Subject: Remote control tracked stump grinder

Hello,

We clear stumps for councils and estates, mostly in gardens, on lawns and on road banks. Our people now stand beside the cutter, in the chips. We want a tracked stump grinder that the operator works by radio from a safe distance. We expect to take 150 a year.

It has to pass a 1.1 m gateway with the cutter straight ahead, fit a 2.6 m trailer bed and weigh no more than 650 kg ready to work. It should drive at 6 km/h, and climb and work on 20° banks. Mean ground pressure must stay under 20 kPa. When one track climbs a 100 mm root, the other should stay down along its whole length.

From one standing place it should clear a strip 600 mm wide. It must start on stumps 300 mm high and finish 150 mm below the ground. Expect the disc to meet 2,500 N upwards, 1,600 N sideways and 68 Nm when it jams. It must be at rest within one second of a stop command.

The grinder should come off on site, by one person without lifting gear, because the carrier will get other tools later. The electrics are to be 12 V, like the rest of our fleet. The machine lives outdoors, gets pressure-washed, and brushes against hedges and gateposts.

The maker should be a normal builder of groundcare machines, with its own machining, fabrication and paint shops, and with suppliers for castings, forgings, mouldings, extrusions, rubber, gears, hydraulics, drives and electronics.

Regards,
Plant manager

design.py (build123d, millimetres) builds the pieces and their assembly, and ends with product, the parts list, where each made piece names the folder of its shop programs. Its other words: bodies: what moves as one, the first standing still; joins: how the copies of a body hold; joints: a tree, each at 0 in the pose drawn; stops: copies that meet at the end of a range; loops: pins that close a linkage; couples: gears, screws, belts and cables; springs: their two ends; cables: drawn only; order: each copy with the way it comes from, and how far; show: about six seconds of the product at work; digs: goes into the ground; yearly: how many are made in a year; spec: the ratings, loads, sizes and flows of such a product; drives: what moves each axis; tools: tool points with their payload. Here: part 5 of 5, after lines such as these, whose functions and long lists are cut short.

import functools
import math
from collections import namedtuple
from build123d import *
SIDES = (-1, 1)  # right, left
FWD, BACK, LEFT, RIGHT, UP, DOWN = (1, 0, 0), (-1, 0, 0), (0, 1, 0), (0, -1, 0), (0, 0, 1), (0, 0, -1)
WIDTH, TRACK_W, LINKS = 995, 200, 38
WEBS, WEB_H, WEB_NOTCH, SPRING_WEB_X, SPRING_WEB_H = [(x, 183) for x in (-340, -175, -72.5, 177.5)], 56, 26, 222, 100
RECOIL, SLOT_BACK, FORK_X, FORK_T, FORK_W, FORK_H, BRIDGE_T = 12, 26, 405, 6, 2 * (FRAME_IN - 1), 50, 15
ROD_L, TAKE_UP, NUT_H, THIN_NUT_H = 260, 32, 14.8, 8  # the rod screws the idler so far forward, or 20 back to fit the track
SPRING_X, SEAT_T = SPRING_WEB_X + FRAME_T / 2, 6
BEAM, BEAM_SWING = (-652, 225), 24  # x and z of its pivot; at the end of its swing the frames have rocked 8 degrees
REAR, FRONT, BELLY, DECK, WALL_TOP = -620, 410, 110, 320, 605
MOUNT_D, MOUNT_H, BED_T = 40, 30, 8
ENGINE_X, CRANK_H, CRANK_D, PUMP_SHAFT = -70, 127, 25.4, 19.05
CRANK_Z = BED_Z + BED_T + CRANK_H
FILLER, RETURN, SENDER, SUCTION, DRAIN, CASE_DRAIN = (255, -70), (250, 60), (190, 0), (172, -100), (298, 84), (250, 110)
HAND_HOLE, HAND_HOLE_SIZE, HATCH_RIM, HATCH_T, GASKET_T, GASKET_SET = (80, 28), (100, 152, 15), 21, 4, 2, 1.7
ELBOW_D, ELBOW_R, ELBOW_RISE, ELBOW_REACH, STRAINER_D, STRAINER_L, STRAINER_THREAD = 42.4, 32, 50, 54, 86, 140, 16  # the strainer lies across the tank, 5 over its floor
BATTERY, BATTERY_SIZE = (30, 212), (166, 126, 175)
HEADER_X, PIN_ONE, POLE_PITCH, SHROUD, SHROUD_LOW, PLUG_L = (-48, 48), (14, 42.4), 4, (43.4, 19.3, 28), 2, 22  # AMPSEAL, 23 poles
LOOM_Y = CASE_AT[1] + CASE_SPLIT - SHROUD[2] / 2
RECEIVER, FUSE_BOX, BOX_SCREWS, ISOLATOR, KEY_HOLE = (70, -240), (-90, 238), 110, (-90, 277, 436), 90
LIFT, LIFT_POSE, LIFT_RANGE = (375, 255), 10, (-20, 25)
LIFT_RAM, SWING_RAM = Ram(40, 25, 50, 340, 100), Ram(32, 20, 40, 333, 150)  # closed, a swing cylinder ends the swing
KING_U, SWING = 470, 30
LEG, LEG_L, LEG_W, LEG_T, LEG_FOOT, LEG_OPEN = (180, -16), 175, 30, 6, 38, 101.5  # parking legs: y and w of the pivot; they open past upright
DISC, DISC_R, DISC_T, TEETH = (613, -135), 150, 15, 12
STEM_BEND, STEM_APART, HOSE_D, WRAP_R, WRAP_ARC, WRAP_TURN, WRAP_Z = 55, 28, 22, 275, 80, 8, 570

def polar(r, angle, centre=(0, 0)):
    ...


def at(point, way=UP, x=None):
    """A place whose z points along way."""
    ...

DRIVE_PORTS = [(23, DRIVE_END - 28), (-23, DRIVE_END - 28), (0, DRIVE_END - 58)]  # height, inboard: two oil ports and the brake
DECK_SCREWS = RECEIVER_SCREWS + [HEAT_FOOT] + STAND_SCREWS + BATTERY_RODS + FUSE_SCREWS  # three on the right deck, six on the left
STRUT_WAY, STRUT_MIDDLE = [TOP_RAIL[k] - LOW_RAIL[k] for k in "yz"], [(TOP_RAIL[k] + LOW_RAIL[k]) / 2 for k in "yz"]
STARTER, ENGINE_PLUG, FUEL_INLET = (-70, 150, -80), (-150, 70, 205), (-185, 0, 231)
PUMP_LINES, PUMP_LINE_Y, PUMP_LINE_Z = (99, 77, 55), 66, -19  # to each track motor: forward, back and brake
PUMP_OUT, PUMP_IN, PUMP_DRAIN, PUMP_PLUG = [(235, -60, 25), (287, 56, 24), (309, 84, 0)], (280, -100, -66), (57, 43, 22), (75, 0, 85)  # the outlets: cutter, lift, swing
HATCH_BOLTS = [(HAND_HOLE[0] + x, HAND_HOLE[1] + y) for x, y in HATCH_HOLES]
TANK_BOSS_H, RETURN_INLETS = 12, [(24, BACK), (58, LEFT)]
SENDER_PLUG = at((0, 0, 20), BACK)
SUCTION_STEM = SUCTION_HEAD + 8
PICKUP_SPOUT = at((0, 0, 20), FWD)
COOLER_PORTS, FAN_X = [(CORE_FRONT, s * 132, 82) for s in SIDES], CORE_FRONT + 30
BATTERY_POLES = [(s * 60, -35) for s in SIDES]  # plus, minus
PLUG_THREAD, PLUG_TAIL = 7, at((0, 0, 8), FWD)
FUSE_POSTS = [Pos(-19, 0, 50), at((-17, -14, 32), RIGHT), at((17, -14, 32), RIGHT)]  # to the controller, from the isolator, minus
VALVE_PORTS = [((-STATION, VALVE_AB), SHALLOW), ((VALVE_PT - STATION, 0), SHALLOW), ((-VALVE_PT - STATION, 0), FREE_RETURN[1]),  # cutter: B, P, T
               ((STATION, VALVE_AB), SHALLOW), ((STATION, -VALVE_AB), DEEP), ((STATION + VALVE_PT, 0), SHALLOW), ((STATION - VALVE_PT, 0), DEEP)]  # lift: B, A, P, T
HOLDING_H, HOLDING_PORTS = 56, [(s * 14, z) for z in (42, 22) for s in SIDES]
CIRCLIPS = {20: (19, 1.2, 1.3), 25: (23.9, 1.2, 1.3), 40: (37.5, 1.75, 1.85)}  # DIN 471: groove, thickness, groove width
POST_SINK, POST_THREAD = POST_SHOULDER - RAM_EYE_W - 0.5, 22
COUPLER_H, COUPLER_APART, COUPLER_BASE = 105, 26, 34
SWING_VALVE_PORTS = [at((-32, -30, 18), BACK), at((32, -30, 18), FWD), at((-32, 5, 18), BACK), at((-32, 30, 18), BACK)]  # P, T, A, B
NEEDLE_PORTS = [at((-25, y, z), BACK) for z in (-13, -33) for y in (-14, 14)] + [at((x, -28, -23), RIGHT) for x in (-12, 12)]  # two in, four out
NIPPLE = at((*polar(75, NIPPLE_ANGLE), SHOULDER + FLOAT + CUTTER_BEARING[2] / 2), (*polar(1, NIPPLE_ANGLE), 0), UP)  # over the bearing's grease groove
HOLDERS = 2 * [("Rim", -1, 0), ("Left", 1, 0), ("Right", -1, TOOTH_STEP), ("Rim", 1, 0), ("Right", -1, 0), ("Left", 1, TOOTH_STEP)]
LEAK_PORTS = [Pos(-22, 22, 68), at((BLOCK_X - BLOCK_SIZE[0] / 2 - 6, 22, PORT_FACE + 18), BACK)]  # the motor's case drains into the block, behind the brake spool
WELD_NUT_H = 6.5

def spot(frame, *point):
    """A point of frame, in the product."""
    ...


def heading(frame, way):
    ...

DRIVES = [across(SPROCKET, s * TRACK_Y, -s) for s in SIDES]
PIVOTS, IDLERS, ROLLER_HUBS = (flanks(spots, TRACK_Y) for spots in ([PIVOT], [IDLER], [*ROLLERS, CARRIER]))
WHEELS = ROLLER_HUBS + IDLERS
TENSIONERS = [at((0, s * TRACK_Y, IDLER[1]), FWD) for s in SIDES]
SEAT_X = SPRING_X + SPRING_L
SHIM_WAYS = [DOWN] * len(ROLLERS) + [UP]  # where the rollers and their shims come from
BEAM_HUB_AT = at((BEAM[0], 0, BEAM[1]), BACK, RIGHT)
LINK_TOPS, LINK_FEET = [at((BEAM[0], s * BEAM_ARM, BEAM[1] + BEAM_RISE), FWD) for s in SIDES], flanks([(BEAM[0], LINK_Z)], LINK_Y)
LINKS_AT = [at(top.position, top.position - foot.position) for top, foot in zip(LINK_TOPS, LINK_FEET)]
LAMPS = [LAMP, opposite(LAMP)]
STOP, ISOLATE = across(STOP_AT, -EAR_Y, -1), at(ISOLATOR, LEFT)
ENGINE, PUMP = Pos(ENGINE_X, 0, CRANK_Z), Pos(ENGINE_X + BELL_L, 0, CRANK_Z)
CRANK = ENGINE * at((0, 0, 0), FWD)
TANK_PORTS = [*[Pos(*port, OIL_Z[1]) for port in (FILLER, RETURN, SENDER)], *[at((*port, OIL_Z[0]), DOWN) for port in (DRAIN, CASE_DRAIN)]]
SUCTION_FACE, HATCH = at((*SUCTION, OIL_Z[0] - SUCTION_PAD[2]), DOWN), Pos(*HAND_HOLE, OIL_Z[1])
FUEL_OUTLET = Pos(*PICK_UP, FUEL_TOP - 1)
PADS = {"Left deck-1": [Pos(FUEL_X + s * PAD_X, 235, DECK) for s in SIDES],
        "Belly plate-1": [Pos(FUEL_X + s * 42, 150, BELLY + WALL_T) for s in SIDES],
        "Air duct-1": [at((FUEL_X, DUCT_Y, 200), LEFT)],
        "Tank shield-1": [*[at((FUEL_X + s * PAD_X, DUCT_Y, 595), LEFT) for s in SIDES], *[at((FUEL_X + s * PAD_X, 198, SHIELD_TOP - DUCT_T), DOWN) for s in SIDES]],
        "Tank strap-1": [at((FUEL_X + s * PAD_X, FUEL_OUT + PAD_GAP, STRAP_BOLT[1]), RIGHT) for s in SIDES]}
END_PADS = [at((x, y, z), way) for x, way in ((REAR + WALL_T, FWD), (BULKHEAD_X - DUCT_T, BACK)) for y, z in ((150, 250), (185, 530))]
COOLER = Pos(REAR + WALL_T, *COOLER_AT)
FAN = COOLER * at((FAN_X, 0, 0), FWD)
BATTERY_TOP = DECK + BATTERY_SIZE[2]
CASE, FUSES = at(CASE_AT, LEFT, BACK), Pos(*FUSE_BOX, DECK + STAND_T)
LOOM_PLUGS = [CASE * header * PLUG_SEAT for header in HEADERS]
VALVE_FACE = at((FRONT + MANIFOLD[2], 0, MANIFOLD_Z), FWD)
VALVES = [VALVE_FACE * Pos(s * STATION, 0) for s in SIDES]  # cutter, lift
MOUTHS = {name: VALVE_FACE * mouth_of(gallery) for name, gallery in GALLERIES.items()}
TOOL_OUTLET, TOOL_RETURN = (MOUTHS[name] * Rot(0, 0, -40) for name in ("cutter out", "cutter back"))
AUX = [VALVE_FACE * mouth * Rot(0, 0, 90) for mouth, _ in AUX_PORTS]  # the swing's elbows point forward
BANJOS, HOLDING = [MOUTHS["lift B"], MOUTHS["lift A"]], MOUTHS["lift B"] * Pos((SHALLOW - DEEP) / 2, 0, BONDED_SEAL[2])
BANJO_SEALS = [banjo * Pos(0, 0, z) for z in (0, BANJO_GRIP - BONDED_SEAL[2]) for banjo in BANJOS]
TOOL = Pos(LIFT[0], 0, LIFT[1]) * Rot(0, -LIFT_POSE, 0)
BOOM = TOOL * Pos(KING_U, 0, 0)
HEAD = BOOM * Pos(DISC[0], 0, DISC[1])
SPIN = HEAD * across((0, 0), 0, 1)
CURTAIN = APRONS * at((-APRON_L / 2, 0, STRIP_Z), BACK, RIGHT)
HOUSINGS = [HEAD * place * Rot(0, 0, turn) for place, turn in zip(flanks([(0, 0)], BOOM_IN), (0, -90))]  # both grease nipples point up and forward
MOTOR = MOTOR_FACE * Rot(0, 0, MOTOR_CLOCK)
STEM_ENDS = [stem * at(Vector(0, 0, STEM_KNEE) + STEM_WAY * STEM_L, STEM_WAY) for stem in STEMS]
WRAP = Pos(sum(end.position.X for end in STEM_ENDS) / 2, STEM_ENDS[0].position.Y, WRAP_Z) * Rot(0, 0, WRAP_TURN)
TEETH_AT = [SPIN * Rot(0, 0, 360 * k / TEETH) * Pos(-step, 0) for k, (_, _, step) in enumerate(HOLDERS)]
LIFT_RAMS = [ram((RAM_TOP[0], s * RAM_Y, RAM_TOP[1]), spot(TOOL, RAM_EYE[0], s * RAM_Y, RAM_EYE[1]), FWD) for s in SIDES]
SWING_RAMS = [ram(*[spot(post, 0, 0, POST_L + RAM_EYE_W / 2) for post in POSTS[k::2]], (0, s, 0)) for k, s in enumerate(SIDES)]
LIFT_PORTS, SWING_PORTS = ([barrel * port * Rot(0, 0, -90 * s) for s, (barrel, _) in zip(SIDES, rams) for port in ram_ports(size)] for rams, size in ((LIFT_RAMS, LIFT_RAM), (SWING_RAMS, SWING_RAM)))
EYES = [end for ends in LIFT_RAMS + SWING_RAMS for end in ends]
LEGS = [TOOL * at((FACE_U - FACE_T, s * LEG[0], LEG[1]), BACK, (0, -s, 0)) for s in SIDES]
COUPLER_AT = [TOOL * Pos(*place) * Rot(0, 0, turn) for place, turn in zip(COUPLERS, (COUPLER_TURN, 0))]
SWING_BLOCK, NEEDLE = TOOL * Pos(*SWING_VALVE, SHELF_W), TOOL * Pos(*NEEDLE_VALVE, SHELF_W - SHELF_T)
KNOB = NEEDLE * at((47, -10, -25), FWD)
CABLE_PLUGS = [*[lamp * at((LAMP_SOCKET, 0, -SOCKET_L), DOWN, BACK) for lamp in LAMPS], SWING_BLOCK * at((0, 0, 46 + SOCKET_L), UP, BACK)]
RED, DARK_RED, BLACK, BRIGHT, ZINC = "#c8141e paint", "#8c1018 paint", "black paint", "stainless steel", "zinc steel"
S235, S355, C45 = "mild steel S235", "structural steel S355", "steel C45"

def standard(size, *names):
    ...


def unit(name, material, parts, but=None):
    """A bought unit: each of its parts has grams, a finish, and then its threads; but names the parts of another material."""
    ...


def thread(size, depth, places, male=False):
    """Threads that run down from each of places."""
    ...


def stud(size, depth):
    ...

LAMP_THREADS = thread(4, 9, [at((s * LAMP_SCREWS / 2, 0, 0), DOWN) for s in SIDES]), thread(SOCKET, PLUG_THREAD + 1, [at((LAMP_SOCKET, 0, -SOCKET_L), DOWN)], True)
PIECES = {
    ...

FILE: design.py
    **unit("main fuse 25 A in a sealed holder, 12 V", "PA6", {"Fuse box": (90, "black plastic")}),
    **unit("latching mushroom emergency stop switch for a 22 mm hole, 2 NC, IP66", "PA6", {
        "Stop switch": (45, "black plastic", thread((22, 1.5), 13, [Location()], True)), "Stop button": (15, "red plastic"), "Stop ring": (4, "black plastic", thread((22, 1.5), 6, [Pos(0, 0, 6)]))}),
    **unit("battery isolator 22 mm, 12 V 150 A", "PA6", {
        "Isolator": (90, "black plastic", thread((22, 1.5), 13, [Location()], True)), "Isolator key": (10, "red plastic"), "Isolator ring": (4, "black plastic", thread((22, 1.5), 6, [Pos(0, 0, 6)]))}),
    **{name: unit(f"LED work lamp 12 V 6 W, M12 socket, {name.split()[0].lower()} hand", "PC", {name: (60, "white plastic", *LAMP_THREADS)})[name] for name in ("Right lamp", "Left lamp")},
    **unit("link of two rod ends M16 with spacers for 12 mm bolts, 23 kN", "steel", {"Link": (330, ZINC), "Link ball": (70, "chrome")}),
    **unit("slotted steel shim 36 x 36 x 1", "steel", {"Roller shim": (8, "stainless steel"), "Tank shim": (8, "stainless steel")}),
    **unit("blanking grommet for a 100 mm hole in 8 mm plate", "rubber", {"Access plug": (45, "black rubber")}),
    **unit("rubber buffer mount 40 x 30 M8, two tapped holes", "rubber", {"Engine mount": (70, "black rubber", thread(8, 9, [Pos(0, 0, MOUNT_H), at((0, 0, 0), DOWN)]))}),
    **unit("edge grommet for 8 mm plate", "rubber", {"Slot grommet": (35, "black rubber")}),
    **unit("edge grommet for 4 mm plate", "rubber", {"Window grommet": (45, "black rubber")}),
    **unit("edge grommet for 3 mm plate", "rubber", {"Loom grommet": (12, "black rubber")}),
    **unit("round carbide stump grinder tooth 20.5 mm, M10 shank", "steel", {"Tooth": (55, "steel", thread(10, 18, [Pos(0, 0, -24)], True))}),
    **unit("sealed ball bearing 6205-2RS, 25 x 52 x 15", "steel", {"Wheel inner ring": (45, "steel"), "Wheel outer ring": (83, "steel")}),
    **unit("spherical roller bearing 22208, 40 x 80 x 23", "steel", {"Cutter inner ring": (230, "steel"), "Cutter outer ring": (290, "steel")}),
    **unit("rotary shaft seal 50 x 72 x 8, type AS, nbr", "rubber", {"Shaft seal": (37, "black rubber")}),
    **unit("grease seal G 40 x 47 x 4, single lip, nbr", "rubber", {f"{name} seal": (3, "black rubber") for name in ("Pivot", "Beam")}),
    **unit("wrapped composite bush 40 x 44 x 40", "steel", {"Pivot bush": (79, "bronze"), "King bush": (79, "bronze")}),
    **unit("wrapped composite bush 40 x 44 x 20", "steel", {"Beam bush": (40, "bronze")}),
    **unit("wrapped composite bush 25 x 28 x 25", "steel", {"Arm bush": (23, "bronze")}),
    **unit("parallel key DIN6885 A 12 x 8 x 50, steel C45", "steel", {"Hub key": (36, "steel")}),
    **unit("large or penny washer ISO7093 M12, 37 x 3, zinc steel", "steel", {"Idler washer": (22, ZINC)}),
    **unit("wrapped bronze bush 20 x 23 x 25 with grease pockets", "bronze", {"Eye bush": (20, "bronze")}),
    **unit("shoulder screw 20 x 30, M16, ISO 7379, 12.9", "steel", {"Post bolt": (180, "blackened steel", stud(16, POST_THREAD))}),
    **unit("roll pin 6 x 40, ISO 8752", "spring steel", {"Lift pin lock": (5.3, "blackened steel")}),
    **unit("roll pin 6 x 30, ISO 8752", "spring steel", {"Top pin lock": (4, "blackened steel")}),
    **unit("hexagon weld nut M8, DIN 929", S235, {"Stay nut": (6, BLACK, thread(8, WELD_NUT_H, [Pos(0, 0, WELD_NUT_H)]))}),
    **unit("weld stud M8 x 20, ISO 13918 PT, steel 4.8, copper plated", S235, {"Leg stud": (6.6, "copper", thread(8, 18, [Pos(0, 0, 20)], True))}),
    "Leg spring": {"bought": "disc spring DIN 2093 A, 16 x 8.2 x 0.9, 1010 N", "material": "spring steel", "finish": "blackened steel", "grams": 1, "flexible": True},
    **unit("large or penny washer ISO7093 M6, 18 x 1.6, black steel", "steel", {"Cover washer": (3, "blackened steel")}),
    **unit("ribbed rubber end plug for 25 x 2 tube", "rubber", {"Rail plug": (5, "black rubber")}),
    **unit("ribbed rubber end plug for 60 x 5 tube", "rubber", {"Tube plug": (25, "black rubber")}),
    **unit("linch pin 6 mm with spring ring", "steel", {"Linch pin": (15, ZINC), "Linch ring": (10, ZINC)}),
    **{name: {"bought": f"shaft circlip DIN 471 {d} x {CIRCLIPS[d][1]}, groove {CIRCLIPS[d][0]} x {CIRCLIPS[d][2]}", "material": "spring steel", "finish": "blackened steel", "grams": grams, "flexible": True}
       for name, d, grams in (("Top circlip", 20, 1.3), ("Rod circlip", 20, 1.3), ("Lift circlip", 25, 1.8), ("King circlip", 40, 6))},

    # Every screw that has no lock nut is set with medium thread locker, and so are the nuts at both ends of each tension spring, which turn with their rod; no join says so
    **standard("ISO4017 M12x60", "Upper link bolt", "Lower link bolt"),
    **standard("ISO4017 M12x30", "Pivot bolt", "Disc bolt", "Holder bolt"),
    **standard("ISO4017 M12x25", "Beam bolt", "Track motor bolt", "Hub bolt", "Roller bolt", "Idler bolt", "Shaft bolt"),
    **standard("ISO4017 M10x35", "Sprocket bolt", "Bell bolt"),
    **standard("ISO4017 M10x25", "Engine bolt", "Cap bolt"),
    **standard("ISO4017 M10x20", "Shelf bolt"),
    **standard("ISO4017 M8x30", "Tank bolt"),
    **standard("ISO4017 M8x25", "Deck bolt"),
    **standard("ISO4017 M8x16", "Mount bolt", "Stay bolt"),
    **standard("ISO4017 M8x12", "Belly bolt", "Cheek bolt"),
    **standard("ISO4017 M6x16", "Cooler bolt", "Heat shield bolt", "Swing valve bolt", "Needle valve bolt"),
    **standard("ISO4017 M6x12", "Stand bolt", "Shield bolt", "Rear strap bolt", "Hatch bolt"),
    **standard("ISO4017 M6x10", "Front strap bolt"),
    **standard("ISO4762 M10x30", "Motor screw", "Pump bolt"),
    **standard("ISO4762 M10x25", "Suction screw"),
    **standard("ISO4762 M8x65", "Brake valve screw"),
    **standard("ISO4762 M6x60", "Manifold bolt"),
    **standard("ISO4762 M6x45", "Coupler screw"),
    **standard("ISO4762 M6x16", "Receiver screw", "Fuse box screw", "Rod pin screw", "King pin screw"),
    **standard("ISO4762 M5x50", "Valve screw"),
    **standard("ISO4762 M5x10", "Case screw"),
    **standard("ISO4762 M4x16", "Lid screw"),
    **standard("ISO4762 M4x10", "Lamp screw"),
    **standard("ISO7380 M8x25", "Flap screw"),
    **standard("ISO7380 M6x16", "Cover screw"),
    **standard("ISO7380 M6x12", "Panel screw", "Grille screw"),
    **standard("ISO7380 M6x10", "Nose screw", "Guard screw"),
    **standard("ISO7045 M3x8", "Board screw"),
    **standard("ISO4026 M8x16", "Set screw"),
    **standard("ROD M16x260", "Tension rod"),
    **standard("ROD M6x200", "Battery rod"),
    **standard("ISO4032 M16", "Tension nut"),
    **standard("ISO4035 M16", "Jam nut"),
    **standard("ISO7040 M6", "Battery nut", "Heat shield nut"),
    **standard("ISO7040 M16", "Stop nut"),
    **standard("ISO7040 M12", "Upper link nut", "Lower link nut"),
    **standard("ISO7040 M10", "Tooth nut"),
    **standard("ISO7040 M8", "Deck nut", "Tank nut", "Side flap nut", "Rear flap nut", "Leg nut"),
    **standard("CLINCH M6", "Panel nut", "Wall nut", "Skirt nut", "Deck clinch nut", "Duct nut", "Shield nut", "Strap nut"),
    **standard("ORING 37.69x3.53", "Suction O-ring"),
}


# ---------------------------------------------------------------- bodies, joints and order

# Welds are MAG fillets with a leg of 0.7 x the thinner wall; the stainless rails and the oil tank are TIG welded.
HANDS = ("right", "left")
FAR = 900

BODIES, JOINS, JOINTS, STOPS, LOOPS, COUPLES = {"chassis": []}, [], [], [], [], []
TOOL_FWD, TOOL_UP, TOOL_DOWN = (heading(TOOL, way) for way in (FWD, UP, DOWN))


def copies(name, count=1, k=0):
    """The names of the k-th set of count copies."""
    return [f"{name}-{count * k + n + 1}" for n in range(count)]


def one(name, k=0):
    return f"{name}-{k + 1}"


def join(how, piece, *others):
    JOINS.extend([piece, other, how] for other in others)


def joint(name, kind, on, members, place, axis, **more):
    """A joint, and the body of the same name that it moves."""
    BODIES[name] = members
    JOINTS.append({"name": name, "type": kind, "on": on, "moves": name, "at": spot(place, 0, 0, 0), "axis": list(axis), **more})


def put(names, way=None, travel=60, **more):
    step = {"put": [names] if isinstance(names, str) else names, **more}
    return {**step, "from": list(way), "travel": travel} if way else step


def pair(name, count=1, travel=60, outward=1):
    """Steps for copies that come from the right, and from the left."""
    return [put(copies(name, count, k), (0, s * outward, 0), travel) for k, s in enumerate(SIDES)]


def group(name, steps, way=None, travel=FAR, **more):
    """Steps that build a group aside, and put it in."""
    return [{"group": name, "steps": steps}, put("@" + name, way, travel, **more)]


def named(steps):
    """All copies that steps put in."""
    return [name for step in steps for name in (named(step["steps"]) if "group" in step else step["put"]) if name[0] != "@"]


def wheel_steps(kind, n, k, s, on):
    """The n-th roller or idler on its bearings; it is the k-th of all wheels."""
    body, ways = one(kind, n), [(0, -s, 0), (0, s, 0)]
    inner, outer = copies("Wheel inner ring", 2, k), copies("Wheel outer ring", 2, k)
    join("press", body, *outer)
    joint(body.lower(), "hinge", on, [body, *outer], WHEELS[k], LEFT)
    return [put(body), put([inner[0], outer[0]], ways[0]), put(one("Bearing spacer", k), ways[1]), put([inner[1], outer[1]], ways[1]),
            *[put(cap, way) for cap, way in zip(copies(f"{kind} cap", 2, n), ways)]]


def track_unit(k, s):
    hand, out, inward = HANDS[k], (0, s, 0), (0, -s, 0)
    frame, recoil, drive = f"{hand} suspension", f"{hand} recoil", f"{hand} track"
    inner, outer, boss_, track = (one(name, k) for name in ("Inner track plate", "Outer track plate", "Pivot boss", "Track"))
    webs, bracket, ribs = [*copies("Track web", len(WEBS), k), one("Spring web", k)], one("Link bracket", k), [one("Upper track rib", k), one("Lower track rib", k)]
    bushes, seals = copies("Pivot bush", 2, k), copies("Pivot seal", 2, k)
    join("weld", inner, boss_, *webs, bracket, *ribs)
    join("weld", outer, boss_, *webs)
    join("press", boss_, *bushes, *seals)
    joint(frame, "hinge", "chassis", [], PIVOTS[k], LEFT)
    joint(recoil, "slide", frame, [], IDLERS[k], FWD, range=[-RECOIL, 0])
    STOPS.extend([{"joint": recoil, "at": 0, "between": [one("Stop nut", k), webs[-1]]}, {"joint": recoil, "at": -RECOIL, "between": [one("Spring seat", k), webs[-1]]}])
    sprocket = [put(one("Sprocket hub", k), out), put(one("Sprocket", k), out), put(copies("Sprocket bolt", 6, k), out), put(one("Hub washer", k), out), put(one("Hub bolt", k), out)]
    joint(drive, "hinge", frame, [one("Track motor shaft", k), *named(sprocket)], DRIVES[k], LEFT)
    rollers = []
    for n, side in enumerate(SHIM_WAYS, len(SHIM_WAYS) * k):
        rollers += group(f"roller {n + 1}", [*wheel_steps("Roller", n, n, s, frame), put(one("Roller axle", n), out, 100)], side, 200)
        rollers += [put(copies("Roller shim", 2, n), side), *[put(bolt_, way) for bolt_, way in zip(copies("Roller bolt", 2, n), (inward, out))]]
    join("weld", one("Fork bridge", k), *copies("Fork cheek", 2, k))
    fork = [put(one("Fork bridge", k)), put(copies("Fork cheek", 2, k), UP), put(one("Tension rod", k), BACK), *[put(name, BACK, ROD_L) for name in (*copies("Jam nut", 2, k), one("Tension nut", k), one("Spring seat", k))],
            *group(f"{hand} idler", wheel_steps("Idler", k, len(ROLLER_HUBS) + k, s, recoil), FWD, 150), put(one("Idler axle", k), out, 120)]
    idler = [*group(f"{hand} tensioner", fork, FWD, 400), put(one("Stop nut", k), path=[[-34, 0, 0], [0, 0, -200]]),
             *[put(name, way) for names in ("Idler washer", "Idler bolt") for name, way in zip(copies(names, 2, k), (inward, out))]]
    steps = [put(inner), put(webs, out), put(outer, out), put(boss_, out, 130), put([bracket, *ribs], inward), *[put(name, way) for names in (bushes, seals) for name, way in zip(names, (inward, out))],
             put([one("Track motor", k), one("Track motor shaft", k)], inward, 100), put(copies("Track motor bolt", 4, k), out), *sprocket,
             put(one("Tension spring", k), DOWN, 120), *idler, *rollers]
    turning = {name for body, names in BODIES.items() for name in names}
    BODIES[recoil] = [name for name in named(idler) if name not in turning]
    BODIES[frame] = [track, *[name for name in named(steps) if name not in turning and name not in BODIES[recoil]]]
    COUPLES.extend({"follows": name.lower(), "drive": drive, "between": [name, one("Sprocket", k)], "belt": track} for name in [one("Idler", k), *copies("Roller", len(SHIM_WAYS), k)])
    pin = [put(one("Pivot washer", 2 + k), out), put(one("Stub axle", k), out, 220), put(one("Pivot washer", k), inward, 100), put(one("Axle nipple", k), out, 20)]
    return [*group(f"{hand} track unit", steps + pin, out, 400), put(one("Pivot bolt", k), FWD, 40)]


def equaliser():
    """The beam and its two links; then the tracks go on."""
    plates, balls = copies("Beam plate", 2), copies("Link ball", 4)
    join("weld", "Beam boss-1", *plates)
    join("press", "Beam boss-1", *copies("Beam bush", 2), *copies("Beam seal", 2))
    beam = [put("Beam boss-1"), put(plates[0], BACK), put(plates[1], FWD), *[put(name, way) for kind in ("Beam bush", "Beam seal") for name, way in zip(copies(kind, 2), (FWD, BACK))]]
    joint("equaliser", "hinge", "chassis", named(beam) + balls[:2] + copies("Upper link bolt", 2) + copies("Upper link nut", 2), BEAM_HUB_AT, FWD, range=[-BEAM_SWING, BEAM_SWING])
    pin = [put("Beam washer-2", BACK), put("Beam axle-1", BACK, 150), put("Beam washer-1", FWD, 100), put("Axle nipple-3", BACK, 20)]
    steps = [*group("beam", beam + pin, BACK, 150), put("Beam bolt-1", path=[[0, 0, 60], [-150, 0, 0]]), put("Intake grille-1", path=[[-6, 0, 0], [0, 0, 45], [-100, 0, 0]]), put(copies("Grille screw", 4), BACK)]
    for k, s in enumerate(SIDES):
        link, frame, low = f"{HANDS[k]} link", f"{HANDS[k]} suspension", [balls[2 + k], one("Lower link bolt", k), one("Lower link nut", k)]
        joint(link, "ball", "equaliser", [one("Link", k)], LINK_TOPS[k], heading(LINKS_AT[k], UP))
        BODIES[frame] += low
        LOOPS.append({"between": [link, frame], "at": spot(LINK_FEET[k], 0, 0, 0), "type": "ball"})
        STOPS.append({"joint": "equaliser", "at": -s * BEAM_SWING, "between": [plates[0], one("Frame side", k)]})
        steps += [put([one("Link", k), balls[k], low[0]], path=[[0, -8 * s, -66], [-100, 0, 0]]), put(one("Upper link bolt", k), FWD, 62), put(one("Upper link nut", k), BACK, 20), put(low[1], (0, s, 0), 62), put(low[2], (0, -s, 0), 20)]
    return steps + [put(track, in_place="wound") for track in copies("Track", 2)]  # each is levered over sprocket and idler while the idler is drawn back


def cylinder(kind, size, k, places, on, to, axis):
    """A cylinder between two bodies, built aside with its bushes, nipples and elbows."""
    (barrel, rod), name, n = places, f"{HANDS[k]} {kind.lower()}", EYES.index(places[0]) // 2
    ends, bushes, nipples = [one(f"{kind} barrel", k), one(f"{kind} rod", k)], copies("Eye bush", 2, n), copies("Eye nipple", 2, n)
    elbows, out = copies(f"{kind} elbow", 2, k), math.dist(barrel.position, rod.position) - size.closed
    for end, bush_ in zip(ends, bushes):
        join("press", end, bush_)
    joint(f"{name} barrel", "hinge", on, [ends[0], bushes[0], nipples[0], *elbows], barrel, axis)
    joint(f"{name} rod", "slide", f"{name} barrel", [ends[1], bushes[1], nipples[1]], rod, heading(rod, FWD), range=[round(-out, 2), round(size.stroke - out, 2)])
    LOOPS.append({"between": [f"{name} rod", to], "at": spot(rod, 0, 0, 0), "axis": list(axis)})
    return [put(ends), put(bushes, heading(barrel, LEFT), 30), put(elbows + nipples, heading(barrel, UP))]


def clinched(piece, nuts, way, travel):
    """Steps that press nuts into a piece, and put it in. The nuts are listed by the way that they come from."""
    join("press", piece, *sum(nuts.values(), []))
    return group(piece[:-2].lower(), [put(piece), *[put(names, side, 10) for side, names in nuts.items()]], way, travel)


def chassis():
    sides, ears, wall_nuts, deck_nuts = copies("Frame side", 2), copies("Ear", 2), copies("Wall nut", 16), copies("Deck clinch nut", len(DECK_SCREWS))
    for k, side in enumerate(sides):
        join("weld", side, "Belly plate-1", "Front wall-1", "Rear wall-1", "Cross tube-1", "Tie tube-1", one("Lift boss", k), one("Ram boss", k))
        join("weld", ears[k], "Tie tube-1", one("Ram boss", 2 + k))
    join("weld", "Belly plate-1", "Front wall-1", "Rear wall-1")
    join("weld", "Cross tube-1", *copies("Axle socket", 2))
    join("weld", ears[0], "Stop plate-1")
    join("weld", "Beam socket-1", "Rear wall-1", "Axle brace-1")
    join("weld", "Rear wall-1", *copies("Stay nut", 4))
    join("weld", "Belly plate-1", "Axle brace-1", "Bulkhead-1", "Air duct-1")
    join("weld", "Bulkhead-1", *sides, "Air duct-1")
    join("weld", "Air duct-1", "Rear wall-1", sides[0])
    join("glue", "Bulkhead-1", "Intake seal-1")
    decks = [step for k, s in enumerate(SIDES) for step in clinched(
        f"{HANDS[k].title()} deck-1", {(0, -s, 0): copies("Skirt nut", 3, k), DOWN: [name for name, (_, y) in zip(deck_nuts, DECK_SCREWS) if y * s > 0]}, (0, s, 0), 150)]
    return [put("Belly plate-1"), *pair("Frame side"), *clinched("Front wall-1", {DOWN: wall_nuts[6:8], BACK: wall_nuts[12:]}, FWD, 200),
            put(["Axle brace-1", "Bulkhead-1"], UP, 600), *clinched("Air duct-1", {DOWN: copies("Duct nut", 2)}, UP, 600),
            *clinched("Rear wall-1", {LEFT: wall_nuts[:2], RIGHT: wall_nuts[2:4], DOWN: wall_nuts[4:6], FWD: wall_nuts[8:12]}, BACK, 200), put(copies("Stay nut", 4), FWD, 20),
            put(["Cross tube-1", "Tie tube-1"], LEFT, 700), *pair("Axle socket", 1, 80), put("Beam socket-1", BACK, 100), *pair("Lift boss", outward=-1), *pair("Ram boss"),
            *[step for k, s in enumerate(SIDES) for step in group(f"{HANDS[k]} ear", [put(ears[k]), put(one("Ram boss", 2 + k), (0, -s, 0), 20)], (0, s, 0), 60)],
            put("Stop plate-1", RIGHT), *pair("Slot grommet"), put("Window grommet-1", FWD), *pair("Access plug"),
            *decks, put("Deck bolt-1", path=[[0, 62, 0], [-FAR, 0, 0]]), put(copies("Deck bolt", 4)[1:], LEFT, 30), put(copies("Deck bolt", 4, 1), RIGHT, 30), *pair("Deck nut", 4, 20),
            put("Intake seal-1", FWD, 20)]


def valves():
    seals = [put([one("Banjo ring", k), one("Banjo lip", k)], UP, 20) for k in range(len(BANJO_SEALS))]
    steps = [put("Manifold-1"), put(["Cutter valve-1", "Lift valve-1"], FWD), put(copies("Valve screw", 8), FWD), put("Return end-1", DOWN), put(copies("Hose end", 4), DOWN), put("Return elbow-1", UP), put("Hose elbow-1", UP),
             put(copies("Service elbow", 2), LEFT), *seals[:2], put("Holding valve-1", UP), *seals[2:], put(copies("Banjo bolt", 2), UP, 80)]
    return [*group("manifold", steps, path=[[0, 0, -6], [200, 0, 0]]), put(copies("Manifold bolt", 4), FWD, 120)]


def fuel():
    """The tank stands on its pads; shield and strap shut it in."""
    names, ends = iter(copies("Tank pad", sum(map(len, PADS.values())))), copies("Tank end pad", 4)
    pads = {carrier: [(next(names), place) for place in places] for carrier, places in PADS.items()}
    for carrier, name, place in zip(("Rear wall-1", "Rear wall-1", "Bulkhead-1", "Tank shield-1"), ends, END_PADS):
        pads.setdefault(carrier, []).append((name, place))
    for carrier, stuck in pads.items():
        join("glue", carrier, *[name for name, _ in stuck])
    stick = {carrier: [put(name, heading(place, UP), 20) for name, place in stuck] for carrier, stuck in pads.items()}
    join("weld", "Fuel tank-1", "Filler neck-1")
    join("press", "Fuel tank-1", "Fuel pickup-1")
    join("press", "Tank shield-1", "Filler grommet-1", *copies("Shield nut", 2))
    join("press", "Tank strap-1", *copies("Strap nut", 2))
    shield = [put("Tank shield-1"), put(copies("Shield nut", 2), FWD, 10), put("Filler grommet-1", DOWN, 20), *stick.pop("Tank shield-1")]
    strap = [put("Tank strap-1"), put("Strap nut-1", FWD, 10), put("Strap nut-2", BACK, 10), *stick.pop("Tank strap-1")]
    return [*sum(stick.values(), []), *group("fuel tank", [put("Fuel tank-1"), put("Filler neck-1", UP, 20)], UP, 600),
            *group("tank shield", shield, UP, 400), put(copies("Shield bolt", 2), BACK), put(copies("Shield bolt", 2, 1), UP),
            *group("tank strap", strap, UP, 400), put("Rear strap bolt-1", BACK), put("Front strap bolt-1", FWD, 20), put("Fuel pickup-1", UP, 550), put("Fuel cap-1", UP)]


def power():
    sides, bosses = copies("Tank side", 2), copies("Tank boss", len(TANK_PORTS))
    join("weld", "Tank head-1", "Tank shell-1", *sides)
    join("weld", "Tank shell-1", "Tank baffle-1", *sides, *bosses[3:], "Suction pad-1")
    join("weld", "Tank baffle-1", sides[1])
    join("weld", "Suction pad-1", "Suction elbow-1")
    join("weld", "Tank top-1", "Tank head-1", "Tank shell-1", *sides, *bosses[:3])
    joint("engine", "hinge", "chassis", ["Crankshaft-1", "Coupling-1", "Set screw-1", "Pump shaft-1"], CRANK, FWD)
    joint("fan", "hinge", "chassis", ["Fan-1"], FAN, FWD)
    unit_ = [put("Engine plate-1"), put(copies("Engine mount", 4), DOWN), put(copies("Mount bolt", 4), UP), put(["Engine-1", "Silencer-1", "Crankshaft-1"], UP, 100), put(copies("Engine bolt", 4), DOWN),
             put("Coupling-1", FWD), put("Set screw-1", LEFT), put("Bell housing-1", FWD, 130), put(copies("Bell bolt", 4), FWD), put(["Pump-1", "Pump shaft-1"], FWD), *[put(one("Pump bolt", k), path=[[31, 0, 0], [0, -200 * s, 0]]) for k, s in enumerate(SIDES)]]
    tank = [put("Tank shell-1"), put([*bosses[3:], "Suction pad-1"], DOWN), put("Suction elbow-1", UP, 200), put("Tank head-1", FWD), put("Tank baffle-1", UP, 200), *pair("Tank side", 1, 20), put("Tank top-1", UP), put(bosses[:3], UP),
            put("Suction strainer-1", path=[[0, STRAINER_THREAD + 4, 0], [HAND_HOLE[0] - SUCTION[0], 0, 0], [0, 0, 250]]),
            put("Hatch gasket-1", UP), put("Tank hatch-1", UP), put(copies("Hatch bolt", len(HATCH_BOLTS)), UP), put(["Filler cap-1", "Return filter-1", "Level switch-1"], UP, 180),
            *group("suction flange", [put("Suction flange-1"), put("Suction O-ring-1", UP, 10)], DOWN, 60), put(["Drain plug-1", "Case drain end-1", *copies("Suction screw", 4)], DOWN)]
    return [*group("power unit", unit_, path=[[22, 0, 0], [0, 0, 142], [-4, 0, 0], [0, 0, 168], [-116, 0, 0], [0, 0, FAR]]), put(copies("Belly bolt", 4), DOWN),
            put(["Cooler-1", "Fan-1"], path=[[55, 0, 10], [0, FAR, 0]]), put(copies("Cooler bolt", 4), BACK),
            put("Heat shield-1", path=[[0, 0, 20], [12, 0, 0], [0, 0, 400]]), put("Heat shield bolt-1", BACK), put("Heat shield nut-1", FWD, 20), put("Heat shield bolt-2", UP), *fuel(),
            *group("oil tank", tank, path=[[-94, 0, 0], [0, 0, FAR]]), put(copies("Tank shim", 4), BACK), *pair("Tank bolt", 2), *pair("Tank nut", 2, 20, -1)]


def electrics():
    headers, plugs = copies("Board header", 2), copies("Loom plug", 2)
    join("solder", "Controller board-1", *headers)
    for header, plug in zip(headers, plugs):
        join("press", header, plug)
    joint("stop button", "slide", "chassis", ["Stop button-1"], STOP, LEFT, range=[0, 5], holds_by=["Stop button-1", "Stop switch-1"])
    joint("isolator", "hinge", "chassis", ["Isolator key-1"], ISOLATE, LEFT, range=[-90, 0], holds_by=["Isolator key-1", "Isolator-1"])
    box = [put("Controller stand-1"), put("Loom grommet-1", FWD, 20), put("Controller case-1", LEFT), put(copies("Case screw", 4), RIGHT), *group("board", [put("Controller board-1"), put(headers, LEFT)], LEFT, 60),
           put(copies("Board screw", 6), LEFT), put("Controller lid-1", LEFT), put(copies("Lid screw", 4), LEFT)]
    return [*group("controller", box, UP, 400), put(copies("Stand bolt", 2), UP), put(plugs, UP), put("Isolator bracket-1", UP, 400), put(["Battery-1", "Receiver-1", "Fuse box-1"], UP, 400),
            put(copies("Receiver screw", 2) + copies("Fuse box screw", 2), UP), put(copies("Battery rod", 2), UP, 200), put("Battery bar-1", UP), put(copies("Battery nut", 2), UP),
            put(["Stop switch-1", "Stop button-1"], RIGHT), put("Stop ring-1", LEFT, 45), put(["Isolator-1", "Isolator key-1"], LEFT), put("Isolator ring-1", RIGHT, 45)]


def lift():
    arms, steps, rams = copies("Lift arm", 4), [put("Lift tube-1")], []
    for k, s in enumerate(SIDES):
        out, boss_, bushes = (0, s, 0), one("Arm boss", k), copies("Arm bush", 2, k)
        for arm in arms[2 * k:2 * k + 2]:
            join("weld", arm, "Lift tube-1", boss_)
            steps.append(put(arm, out, 80))
        join("press", boss_, *bushes)
        steps += [put(boss_, out), put(bushes[0], (0, -s, 0)), put(bushes[1], out)]
        rams += group(f"{HANDS[k]} lift cylinder", cylinder("Lift", LIFT_RAM, k, LIFT_RAMS[k], "chassis", "lift", LEFT), path=[[72, 0, 0], [0, 0, FAR]])
    join("press", "Lift tube-1", *copies("Tube plug", 2))
    steps += pair("Tube plug")
    joint("lift", "hinge", "chassis", named(steps) + copies("Rod pin", 2) + copies("Rod circlip", 2) + copies("Rod pin screw", 2), TOOL, RIGHT, range=[end - LIFT_POSE for end in LIFT_RANGE])
    pins = [step for name in ("Lift", "Top", "Rod") for step in pair(f"{name} pin", 1, 120) + pair(f"{name} circlip", 1, 20, -1)]
    for k in range(2):
        join("press", one("Lift pin lock", k), one("Lift boss", k), one("Lift pin", k))
        join("press", one("Top pin lock", k), one("Ram boss", k), one("Top pin", k))
    locks = [put(copies("Lift pin lock", 2), FWD, 70), put(copies("Top pin lock", 2), FWD, 40), *pair("Rod pin screw"), *pair("Pin nipple", 1, 20)]
    return [*group("lift frame", steps, FWD, 400), *rams, *pins, *locks]


HOLDER_NAMES = [one(f"{kind} holder", [other for other, _, _ in HOLDERS[:n]].count(kind)) for n, (kind, _, _) in enumerate(HOLDERS)]


def boom():
    sides, housings, aprons = copies("Boom side", 2), copies("Bearing housing", 2), copies("Apron", 2)
    for side, housing, apron in zip(sides, housings, aprons):
        join("weld", side, "Boom top-1", "Boom bottom-1", "Guard rim-1", housing, apron)
        join("weld", apron, "Flap bar-1")
    for plate in ("Boom top-1", "Boom bottom-1"):
        join("weld", plate, "King boss-1", *copies("Boom post", 2))
    join("weld", sides[0], "Motor shield-1")
    join("press", "King boss-1", *copies("King bush", 2))
    join("press", "Cutter shaft-1", *copies("Cutter inner ring", 2))
    for housing, seal in zip(housings, copies("Shaft seal", 2)):
        join("press", housing, seal)
    disc = [put("Cutter disc-1"), put("Cutter hub-1", LEFT, 80), put(copies("Disc bolt", 6), RIGHT)]
    for n, (place, (_, s, _)) in enumerate(zip(TEETH_AT, HOLDERS)):
        holder = [put(HOLDER_NAMES[n]), put(one("Tooth", n), heading(place, LEFT), 43), put(one("Tooth nut", n), heading(place, RIGHT), 20)]
        disc += [*group(f"holder {n + 1}", holder, (0, s, 0), 40), put(copies("Holder bolt", 2, n), (0, s, 0), 35)]
    bearings = [[one("Cutter inner ring", k), one("Cutter outer ring", k)] for k in range(2)]
    shaft = [put("Cutter shaft-1"), put(bearings[0], LEFT, 200), put("Seal sleeve-1", LEFT, 200), put("Hub key-1", TOOL_FWD, 20)]
    rotor = [*group("disc", disc, heading(TOOL, (0.5, 0, -0.866)), 400), *group("shaft", shaft, RIGHT, 220), put("Seal sleeve-2", LEFT), put(bearings[1], LEFT), put("Shaft washer-1", LEFT), put("Shaft bolt-1", LEFT)]
    back = heading(CURTAIN, UP)
    steps = [put("Boom bottom-1"), put("Boom top-1", TOOL_UP), put("Guard rim-1", LEFT, 120), *pair("Boom side"), put(["King boss-1", *copies("Boom post", 2)], TOOL_UP, 140), *pair("Bearing housing"),
             put("Motor shield-1", RIGHT), *pair("Apron"), put("Flap bar-1", back), put("King bush-1", TOOL_DOWN), put("King bush-2", TOOL_UP), *pair("Shaft seal", 1, 20, -1),
             put(copies("Grease nipple", 2), heading(HOUSINGS[0] * NIPPLE, UP), 20), put("Locating ring-1", RIGHT), *rotor,
             put("Bearing cap-1", LEFT), put(copies("Cap bolt", 4), LEFT), put(["Cutter motor-1", "Cutter motor shaft-1"], RIGHT), put(copies("Motor screw", 4), RIGHT, 120),
             *group("brake valve", [put("Brake valve-1"), put("Hose stem-1", heading(MOTOR, FWD), 20), put("Hose stem-2", heading(MOTOR, FWD), 20)], RIGHT, 100), put(copies("Brake valve screw", 4), RIGHT, 80),
             *pair("Side flap", 1, 20), *pair("Flap spacer", 3), *pair("Side strip"), *pair("Flap screw", 3), *pair("Side flap nut", 3, 20, -1),
             put("Rear flap-1", back), put(copies("Flap spacer", 11)[6:], back), put("Rear strip-1", back), put(copies("Flap screw", 11)[6:], back), put(copies("Rear flap nut", 5), heading(CURTAIN, DOWN), 20)]
    turning = [name for name in named(rotor) if "outer" not in name] + ["Cutter motor shaft-1"]
    joint("swing", "hinge", "lift", [name for name in named(steps) if name not in turning] + copies("Post bolt", 2, 1) + ["Hose wrap-1"], BOOM, TOOL_UP, range=[-SWING, SWING])
    joint("cutter", "hinge", "swing", turning, SPIN, LEFT)
    return steps


def tool():
    mounts = copies("Mount plate", 2)
    join("weld", "Face plate-1", "Crown plate-1", "Lower lug-1", *mounts)
    join("weld", "Crown plate-1", "Ram post-1", "Ram post-2", *mounts)
    join("weld", "Lower lug-1", *mounts)
    join("weld", "Face plate-1", *copies("Leg stud", 2))
    for k, s in enumerate(SIDES):
        name, leg = f"{HANDS[k]} parking leg", one("Parking leg", k)
        joint(name, "hinge", "lift", [leg], LEGS[k], heading(TOOL, (s, 0, 0)), range=[0, LEG_OPEN], holds_by=[one("Leg spring", k), leg])
        STOPS.extend([{"joint": name, "at": 0, "between": [leg, "Lower lug-1"]}, {"joint": name, "at": LEG_OPEN, "between": [leg, mounts[k]]}])
    joint("needle knob", "hinge", "lift", ["Needle knob-1"], KNOB, TOOL_FWD, holds_by=["Needle knob-1", "Needle valve-1"])
    rear = heading(TOOL, BACK)
    shelf = [put("Valve shelf-1"), put(["Needle valve-1", "Needle knob-1"], TOOL_DOWN), put(copies("Needle valve bolt", 2), TOOL_UP),
             put("Swing valve-1", TOOL_UP), put(copies("Swing valve bolt", 2), TOOL_DOWN)]
    steps = [put("Face plate-1"), put("Lower lug-1", rear, 200), put(mounts, rear), put("Crown plate-1", TOOL_UP), put(copies("Ram post", 2), TOOL_UP),
             *[put(copies(name, 2), rear, 100) for name in ("Leg stud", "Parking leg", "Leg spring", "Leg nut")],
             *group("boom", boom(), TOOL_FWD, 200), put(copies("King washer", 2), TOOL_FWD, 100), put("King pin-1", TOOL_UP, 160), put("King circlip-1", TOOL_DOWN, 20), put(["King pin screw-1", "Pin nipple-3"], TOOL_UP),
             *[step for k in range(2) for step in group(f"{HANDS[k]} swing cylinder", cylinder("Swing", SWING_RAM, k, SWING_RAMS[k], "lift", "swing", TOOL_UP), TOOL_UP, 60)],
             put(copies("Post bolt", 4), TOOL_UP), *group("shelf", shelf, TOOL_UP, 100),
             put(copies("Shelf bolt", 2), TOOL_UP, 160), put(copies("Twin coupler", 2), TOOL_UP), put(copies("Coupler screw", 4), TOOL_UP, 140)]
    pins = [put(one("Tool pin", 2 * k + n), path=[[0, -80 * s, 0], heading(TOOL, (-45, 0, 0)), heading(TOOL, (0, 0, way * FAR))]) for k, s in enumerate(SIDES) for n, way in enumerate(SIDES)]
    steps = [*group("tool", steps, TOOL_FWD, 400), *pins, put(copies("Linch pin", 4), TOOL_UP, 45), *pair("Linch ring", 2, 30), put("Cable plug-3", TOOL_UP),
             put("Hose wrap-1", RIGHT, 300)]  # the wrap is wound round the hoses
    for pin, linch in zip(copies("Tool pin", 4), copies("Linch pin", 4)):
        join("rests", linch, pin)  # it is locked, too, by its ring, which snaps over the tool pin's end
    taken = {name for names in BODIES.values() for name in names}
    BODIES["lift"] += [name for name in named(steps) if name not in taken]
    return steps


def covers():
    steps, rails = [], ["Top rail-1", "Lower rail-1"]
    for k, s in enumerate(SIDES):
        hand, out, inward = HANDS[k].title(), (0, s, 0), (0, -s, 0)
        panel, nuts = f"{hand} panel-1", copies("Panel nut", 4, k)
        join("press", panel, *nuts)
        steps += group(f"{HANDS[k]} panel", [put(panel), put(nuts, inward), put(f"{hand} lamp-1", heading(LAMPS[k], UP)), *[put(names, heading(LAMPS[k], DOWN)) for names in (copies("Lamp screw", 2, k), one("Cable plug", k))]], out, 200)
        steps += [put(copies("Panel screw", 5, k) + copies("Nose screw", 2, k), out), put(f"{hand} guard-1", out), put(copies("Guard screw", 4, k), out)]
    for k, rail in enumerate(rails):
        join("weld", rail, *copies("Rail strut", 4), *copies("Rail cheek", 2), "Right rail stay-1", "Left rail stay-1")
        join("press", rail, *copies("Rail plug", 2, k))
    frame = [put(rails[1]), put(copies("Rail strut", 2), (0, -STRUT_WAY[0], STRUT_WAY[1])), put(copies("Rail strut", 2, 1), (0, *STRUT_WAY)), put(rails[0], UP), *pair("Rail cheek", outward=-1),
             put(["Right rail stay-1", "Left rail stay-1"], FWD), put(copies("Rail plug", 4), FWD)]
    return [*steps, *group("rails", frame, UP, 400), *pair("Cheek bolt", 2), put(copies("Stay bolt", 4), BACK, 22),
            put("Top cover-1", UP, 200), put(copies("Cover washer", 4), UP), put(copies("Cover screw", 4), UP)]


ORDER = [*chassis(), *valves(), *power(), *electrics(), *lift(), *[step for k, s in enumerate(SIDES) for step in track_unit(k, s)], *equaliser(), *covers(), *tool()]


# ---------------------------------------------------------------- hoses and wires

def route(d, *corners, finish="black rubber", radius=3.6):
    """Straight runs and round bends, of radius diameters where there is room. A body's name says what carries the corners after it; across a joint the line hangs free."""
    body, points = "chassis", []
    for corner in corners:
        if isinstance(corner, str):
            body = corner
        else:
            points.append((body, Vector(corner)))
    legs = [b - a for (_, a), (_, b) in zip(points, points[1:])]
    wanted = [0, *[radius * d * math.tan(math.radians(a.get_angle(b)) / 2) for a, b in zip(legs, legs[1:])], 0]
    room = [min(1, (leg.length - 1) / (a + b + 0.01)) for leg, a, b in zip(legs, wanted, wanted[1:])]
    setbacks = [0, *[setback * min(pair_) for setback, pair_ in zip(wanted[1:], zip(room, room[1:]))], 0]
    through = [[points[k + end][0], [round(v, 2) for v in points[k + end][1] + leg.normalized() * setbacks[k + end] * (1 - 2 * end)], [round(v, 4) for v in leg.normalized()]]
               for k, leg in enumerate(legs) for end in (0, 1) if not end or points[k][0] == points[k + 1][0]]
    return {"d": d, "finish": finish, "through": through}


def leave(port, face, lead):
    """The corners at which a line leaves a port whose mouth is face along its axis."""
    return [spot(port, 0, 0, face), spot(port, 0, 0, face + lead)]


def reach(port, face, lead):
    return leave(port, face, lead)[::-1]


def spout(elbow, height=17):
    return elbow * at((0, 0, height), FWD)


def on_tool(*points):
    return [spot(TOOL, *point) for point in points]


def track_hoses(k, s):
    """Out through the slot, over the oil filter's hole, and down to the motor."""
    z, ports = CRANK_Z + PUMP_LINE_Z, [DRIVES[k] * at((62, side * s, y), FWD) for side, y in DRIVE_PORTS]
    runs = [(14, 162, 15, 258, -235, 110, ports[1]), (14, 146, -2, 240, -270, 60, ports[0]), (8, 132, -18, 224, -345, 30, ports[2])]
    return [route(d, spot(PUMP, x, s * PUMP_LINE_Y, PUMP_LINE_Z), (PUMP.position.X + x, s * y, z), (out, s * y, z), (out - (far - y), s * far, z), (back, s * far, z + 18), f"{HANDS[k]} suspension", *reach(port, 14, lead))
            for x, (d, y, out, far, back, lead, port) in zip(PUMP_LINES, runs)]


def beside(corners, start):
    """The corners of a line that runs from start beside the line through corners."""
    spots, line = [Vector(corner) for corner in corners], [Vector(start)]
    ways = [(b - a).normalized() for a, b in zip(spots, spots[1:])]
    for corner, a, b in zip(spots[1:], ways, [*ways[1:], ways[-1]]):
        line.append(line[-1] + a * (corner - line[-1]).dot(a + b) / a.dot(a + b))
    return line


def cutter_hose(k, s):
    """From the motor, through the wrap and under the shelf, to a coupler on the swing frame."""
    arch = [polar(WRAP_R / math.cos(math.radians(WRAP_ARC / 12)), WRAP_ARC * (n + 0.5) / 6) for n in range(6)]
    beyond = polar(math.hypot(WRAP_R, 75), WRAP_ARC + math.degrees(math.atan(75 / WRAP_R)))
    middle = [spot(WRAP, 0, WRAP_R - y, z) for y, z in [(WRAP_R, -25), *arch, beyond]] + on_tool((705, 185, 275), (620, 75, 226), (480, -70, 222))
    outlet = COUPLER_AT[0] * at((22, -s * COUPLER_APART, 18), FWD)
    *loop_, far, near, _ = beside(middle, spot(WRAP, -s * (HOSE_D / 2 + 0.3), 0, -25))
    return route(HOSE_D, "swing", *leave(STEM_ENDS[k], 0, 18), *loop_, "lift", far, near, *on_tool((475 + 14 * s, -30 - 15 * s, 215)), *reach(outlet, 16, 28), radius=4.2)


RETURNS = [TANK_PORTS[1] * at((0, 0, TANK_BOSS_H + z), way) for z, way in RETURN_INLETS]
COOLER_ENDS = [COOLER * at(port, FWD) for port in COOLER_PORTS]
PUMP_ENDS = [PUMP * at(port, FWD) for port in PUMP_OUT]
HOLDING_ENDS = [HOLDING * at((32, y, z), FWD) for y, z in HOLDING_PORTS]
NEEDLE_ENDS, SWING_ENDS = [NEEDLE * port for port in NEEDLE_PORTS], [SWING_BLOCK * port for port in SWING_VALVE_PORTS]
COUPLER_TOPS = [place * Pos(0, s * COUPLER_APART) for place in COUPLER_AT for s in SIDES]
SHELF_OUTLETS = [COUPLER_AT[1] * at((22, s * COUPLER_APART, 18), FWD) for s in SIDES]
HOSES = [
    *track_hoses(0, -1), *track_hoses(1, 1),
    route(44, *leave(SUCTION_FACE, SUCTION_STEM, SUCTION_FACE.position.Z - SUCTION_STEM - CRANK_Z - PUMP_IN[2]), spot(PUMP * at(PUMP_IN, BACK), 0, 0, 24), radius=3),  # suction, 32 mm bore: 1 m/s
    route(18, *leave(PUMP_ENDS[0], 22, 70), *reach(MOUTHS["cutter feed"], 28, 100)),
    route(12, *leave(PUMP_ENDS[1], 22, 30), *reach(MOUTHS["lift feed"], 28, 110)),
    route(12, *leave(PUMP_ENDS[2], 22, 51), *reach(MOUTHS["swing feed"], 28, 43)),
    route(22, *leave(MOUTHS["cutter return"], 28, 74), (345, -80, 350), (240, -165, 362), (10, -165, 362), (-70, -177, 587), spot(COOLER_ENDS[0], 0, 0, 28)),  # the free return, 16 mm bore, through the cooler
    route(22, spot(COOLER_ENDS[1], 0, 0, 28), (-450, 87, 587), (-340, 70, 621), *reach(RETURNS[0], 46, 300)),
    route(12, *leave(MOUTHS["lift return"], 28, 62), (340, 110, 362), (296, 167, 362), (220, 167, 362), (220, 167, 570), *reach(RETURNS[1], 46, 56)),
    route(14, *leave(PUMP * at(PUMP_DRAIN, LEFT), 20, 47), *reach(TANK_PORTS[4], TANK_BOSS_H + 28, 54)),  # the pumps' case drain, 10 mm bore: unfiltered, to a port of its own under the oil
    route(8, *leave(FUEL_OUTLET * PICKUP_SPOUT, 16, 70), (-345, 120, 540), (-345, 0, 511), spot(ENGINE, *FUEL_INLET)),
    # Lift
    *[route(9, *leave(HOLDING_ENDS[k], 8, 36), (541, *via), f"{HANDS[k]} lift barrel", *reach(spout(LIFT_PORTS[2 * k]), 24, 32)) for k, via in enumerate(((-45, 627), (110, 628)))],
    *[route(9, *leave(HOLDING_ENDS[2 + k], 8, 38), (544, *via), (552, s * 132, 520), f"{HANDS[k]} lift barrel", *reach(spout(LIFT_PORTS[2 * k + 1]), 24, 59))
      for k, (s, via) in enumerate(zip(SIDES, ((-85, 604), (115, 608))))],
    # Cutter
    route(18, *leave(spout(TOOL_OUTLET, 44), 30, 68), (636, -240, 633), "lift", (760, -192, 790), *reach(COUPLER_TOPS[1], COUPLER_H, 98)),
    route(20, *leave(spout(TOOL_RETURN, 22), 34, 92), (660, -290, 618), "lift", (760, -165, 735), *reach(COUPLER_TOPS[0], COUPLER_H, 64)),
    cutter_hose(0, -1), cutter_hose(1, 1),
    # Swing: under the tie tube and up before it, so that nothing holds the hoses back. They are 620 and 670 long, and span 390 with the lift right down
    *[route(9, *leave(spout(AUX[k]), 24, lead), foot, top, "lift", *reach(COUPLER_TOPS[3 - k], COUPLER_H, 44))
      for k, (lead, foot, top) in enumerate(((30, (600, 196, 450), (622, 236, 712)), (18, (588, 214, 420), (604, 216, 712))))],
    route(8, "lift", *leave(SHELF_OUTLETS[1], 16, 11), *reach(SWING_ENDS[0], 14, 11), finish=ZINC),
    route(8, "lift", *leave(SHELF_OUTLETS[0], 16, 30), *on_tool((470, -12, 283), (575, -12, 283)), *reach(SWING_ENDS[1], 14, 39), finish=ZINC),
    *[route(8, "lift", *leave(SWING_ENDS[3 - k], 14, 45 + 25 * k), *reach(NEEDLE_ENDS[k], 12, 69 + 25 * k), finish=ZINC) for k in range(2)],
    route(8, "lift", *leave(NEEDLE_ENDS[2], 12, 45), *on_tool((423, -122, 243)), "right swing barrel", *reach(spout(SWING_PORTS[0]), 24, 40)),
    route(8, "lift", *leave(NEEDLE_ENDS[3], 12, 31), *on_tool((449, 289, 209), (382, 289, 209)), "left swing barrel", *reach(spout(SWING_PORTS[2]), 24, 51)),
    route(8, "lift", *leave(NEEDLE_ENDS[4], 12, 60), *on_tool((520, 60, 248), (620, -30, 261)), "right swing barrel", *reach(spout(SWING_PORTS[1]), 24, 50)),
    route(8, "lift", *leave(NEEDLE_ENDS[5], 12, 54), *on_tool((586, 75, 262)), "left swing barrel", *reach(spout(SWING_PORTS[3]), 24, 48)),
    route(8, "swing", *leave(MOTOR * LEAK_PORTS[0], 0, 32), spot(MOTOR * LEAK_PORTS[1], 0, 0, 0), finish=ZINC),  # the cutter motor's case drain
]


def wire(plug, x, d, level, *corners):
    """From a plug of the controller, x ahead of its middle, up to its level in the loom."""
    start = LOOM_PLUGS[plug] * Pos(-x, 0, PLUG_L)
    return route(d, start.position, (start.position.X, LOOM_Y, level), *corners)


def to_front(n, s, z):
    """The n-th wire, from the height z down beside the oil tank on the side s, and out through the window."""
    x, low = 262 + 12 * n, 338 - 11 * n
    return [*([(-30 - 9 * n, LOOM_Y, z), (-30 - 9 * n, -147, z)] if s < 0 else [(170, LOOM_Y, z)]), (x, s * (147 + 8 * (n % 2)), z), (x, s * (147 + 8 * (n % 2)), low), (345, s * 118, low)]


POLES = [Pos(BATTERY[0] + x, BATTERY[1] + y, BATTERY_TOP) for x, y in BATTERY_POLES]
FUSE_ENDS, STUDS = [FUSES * post for post in FUSE_POSTS], [ISOLATE * at((x, 0, -47), DOWN) for x in (5, -5)]
PLUG_ENDS = [plug * PLUG_TAIL for plug in CABLE_PLUGS]

WIRES = [
    route(8, *leave(POLES[0], 12, 26), (-85, 177, 533), *reach(STUDS[0], 0, 53), finish="red rubber"),
    route(8, *leave(STUDS[1], 0, 75), *reach(ENGINE * at(STARTER, FWD), 0, 45), finish="red rubber"),
    route(5, *leave(STUDS[1], 0, 36), *reach(FUSE_ENDS[1], 10, 20), finish="red rubber"),
    route(8, *leave(POLES[1], 12, 30), (-30, 135, 537), (-25, 105, 319), spot(ENGINE, 0, 105, 40)),
    route(5, *leave(POLES[1], 12, 19), (20, 205, 520), (-70, 196, 520), *reach(FUSE_ENDS[2], 10, 20)),
    wire(0, 14, 8, 532, *reach(FUSE_ENDS[0], 10, 149)),
    wire(0, 4, 7, 541, (-20, LOOM_Y, 541), (-20, 150, 560), (-20, 0, 560), *reach(PUMP * at(PUMP_PLUG, BACK), 0, 145)),
    wire(0, -5, 6, 549, (-60, LOOM_Y, 549), (-50, 150, 549), (-50, -130, 549), (30, RECEIVER[1], 549), *reach(Pos(RECEIVER[0] - 20, RECEIVER[1], DECK), 84, 60)),
    wire(0, -16, 6, 528, (ENGINE_X + ENGINE_PLUG[0], 175, 528), *reach(ENGINE * at(ENGINE_PLUG, LEFT), 13, 50)),
    wire(1, 20, 4, 556, (-10, LOOM_Y, 556), (-10, 150, 590), (-10, 0, 600), *reach(TANK_PORTS[2] * Pos(0, 0, TANK_BOSS_H) * SENDER_PLUG, 24, 26)),
    wire(1, 15, 4, 561, (140, LOOM_Y, 561), (190, LOOM_Y, 550), *reach(PLUG_ENDS[1], 24, 20)),
    wire(1, 9, 6, 567, *to_front(0, 1, 567), (480, 118, 340), *reach(VALVES[1] * at((0, -60, 48), RIGHT), 0, 60)),
    wire(1, 2, 6, 574, *to_front(1, 1, 574), (440, 122, 327), (585, 135, 360), (585, 135, 690), "lift", *reach(PLUG_ENDS[2], 24, 50)),
    wire(1, -5, 6, 581, *to_front(2, -1, 581), (480, -105, 316), *reach(VALVES[0] * at((0, -60, 48), RIGHT), 0, 60)),
    wire(1, -11, 5, 588, *to_front(3, -1, 588), (435, -120, 305), (435, -135, 560), *reach(STOP * Rot(180, 0, 0), 47, 35)),
    wire(1, -16, 4, 594, (-66, LOOM_Y, 594), (-66, -100, 606), (-60, -215, 606), (140, -215, 580), *reach(PLUG_ENDS[0], 24, 20)),
    wire(1, -22, 6, 535, (-350, 190, 535), (-365, 70, 525), *reach(FAN, 46, 50)),
]

PORT_ENDS = [spot(VALVE_FACE, *place, -2) for place, _ in VALVE_PORTS]
FLOWS = [(210, MOUTHS["cutter feed"], PORT_ENDS[1], 6), (210, MOUTHS["cutter out"], PORT_ENDS[0], 6), (10, MOUTHS["cutter back"], spot(MOUTHS["cutter return"], 0, 0, -13), 15),
         (140, MOUTHS["lift feed"], PORT_ENDS[5], 6), (10, MOUTHS["lift return"], PORT_ENDS[6], 6), (65, MOUTHS["swing feed"], spot(AUX[0], 0, 0, -13), 6)]  # bar, from, to, bore

product = {
    "name": "Radio-controlled tracked stump grinder",
    "yearly": 150,
    "pieces": PIECES,
    "bodies": BODIES,
    "joins": JOINS,
    "joints": JOINTS,
    "stops": STOPS,
    "loops": LOOPS,
    "couples": COUPLES,
    "springs": [{"copy": one("Tension spring", k), "from": [f"{hand} suspension", spot(TENSIONERS[k], 0, 0, SPRING_X)], "to": [f"{hand} recoil", spot(TENSIONERS[k], 0, 0, SEAT_X)]} for k, hand in enumerate(HANDS)],
    "drives": [
        *[{"joint": f"{hand} track", "by": [one("Track motor", k), one("Track motor shaft", k)], "rated": 300, "peak": 450, "speed": 147 * 6, "brake": True} for k, hand in enumerate(HANDS)],
        # Two cylinders pull with 765 mm2 each at 140 bar; the brake is the load-holding valve
        {"joint": "lift", "by": ["Lift barrel-1", "Lift rod-1"], "rated": 2000, "peak": 2450, "speed": 10, "brake": True},
        # One cylinder pushes and the other pulls at 65 bar; the brake is the oil that the valve shuts in
        {"joint": "swing", "by": ["Swing barrel-1", "Swing rod-1"], "rated": 800, "peak": 920, "speed": 15, "brake": True},
        {"joint": "cutter", "by": ["Cutter motor-1", "Cutter motor shaft-1"], "rated": 55, "peak": 58, "speed": 1700 * 6, "brake": True},  # 20 cm3 with 198 of the pump's 210 bar across it, less 8%; the brake is the valve on the motor
        {"joint": "engine", "by": ["Engine-1", "Crankshaft-1"], "rated": 45, "peak": 48, "speed": 3600 * 6},
        {"joint": "fan", "by": ["Cooler-1", "Fan-1"], "rated": 0.22, "peak": 0.45, "speed": 2800 * 6}],
    "tools": [{"on": "Cutter disc-1", "at": spot(HEAD, 0, 0, 0), "payload_kg": 55}],  # an estimate of what the lift carries besides this tool
    "digs": ["Cutter disc-1", *HOLDER_NAMES, *copies("Holder bolt", 2 * TEETH), *copies("Tooth", TEETH), *copies("Tooth nut", TEETH)],
    # Supply: the 12 V 30 Ah battery and the engine's 20 A alternator, through the isolator, to the starter and by the 25 A fuse to the board (17 A at work, 21 A with all on).
    # The board makes 5 V (0.3 A) for its processor. Two relays in series feed every output. Each has a loop of its own, through one contact of the stop button and one of the receiver;
    # the processor reads both loops and both contacts, can drop either relay, and lets them in again only on a new start command.
    # Outputs, each a fused high-side switch with its diode, read back by the processor, and with its return in the same cable:
    # four swash solenoids (1.5 A) and the brake release by the pump cable; lift up and down and cutter (2.5 A) by the valve cables;
    # swing left and right (1.7 A) by the tool cable, which unplugs; ignition, throttle and starter relay by the engine cable; the fan (8.3 A); the lamps (1 A).
    # Inputs: receiver (serial line), oil temperature and level, and the engine's oil pressure switch. The hydraulic motors have no encoders.
    # The front plug takes supply, pump, receiver and engine; the rear one sender, lamps, valves, stop button and fan.
    # Oil: each piston pump drives its track motor in a closed loop. Their case drain goes straight to the tank. The large gear pump feeds the cutter valve.
    # When that drops out (cutter off, radio stop or stop button), the brake valve on the motor shuts its outlet, and the disc stops against 180 bar in 0.5 s.
    # Behind the brake valve, where the motor's case drain joins it, the return passes only the cooler and the filter (3 bar).
    # The two small pumps feed the lift valve and the swing valve, so the lift works with the tool off. Hoses and wires are tied in bundles; the ties are left off
    "cables": HOSES + WIRES,
    "order": ORDER,
    "show": [{"move": {"lift": lift_, "swing": side * SWING, "right track": 240, "left track": 240, "cutter": turn, "engine": 2 * turn, "fan": 1.5 * turn}, "seconds": seconds}
             for lift_, side, turn, seconds in ((13, -1, 360, 1.4), (4, -1, 720, 0.7), (4, 1, 1440, 1.7), (-4, 1, 1800, 0.7), (-4, -1, 2520, 1.7))],
    "spec": {"grams": 565000,  # estimate, with oil and fuel: the carrier's 440 kg, the head's 70 kg and the swing unit
             "size": [2330, WIDTH, None], "volts": 12,
             "flows": [{"of": "oil", "bar": bar, "in": spot(start, 0, 0, -13), "out": end, "bore": bore_} for bar, start, end, bore_ in FLOWS],
             "loads": [{"joint": "cutter", "newton_metres": 68}, {"on": "Cutter disc-1", "newtons": 1600, "way": LEFT}, {"on": "Cutter disc-1", "newtons": 2500, "way": UP}, {"in": "Manifold-1", "bar": 210}]},
}
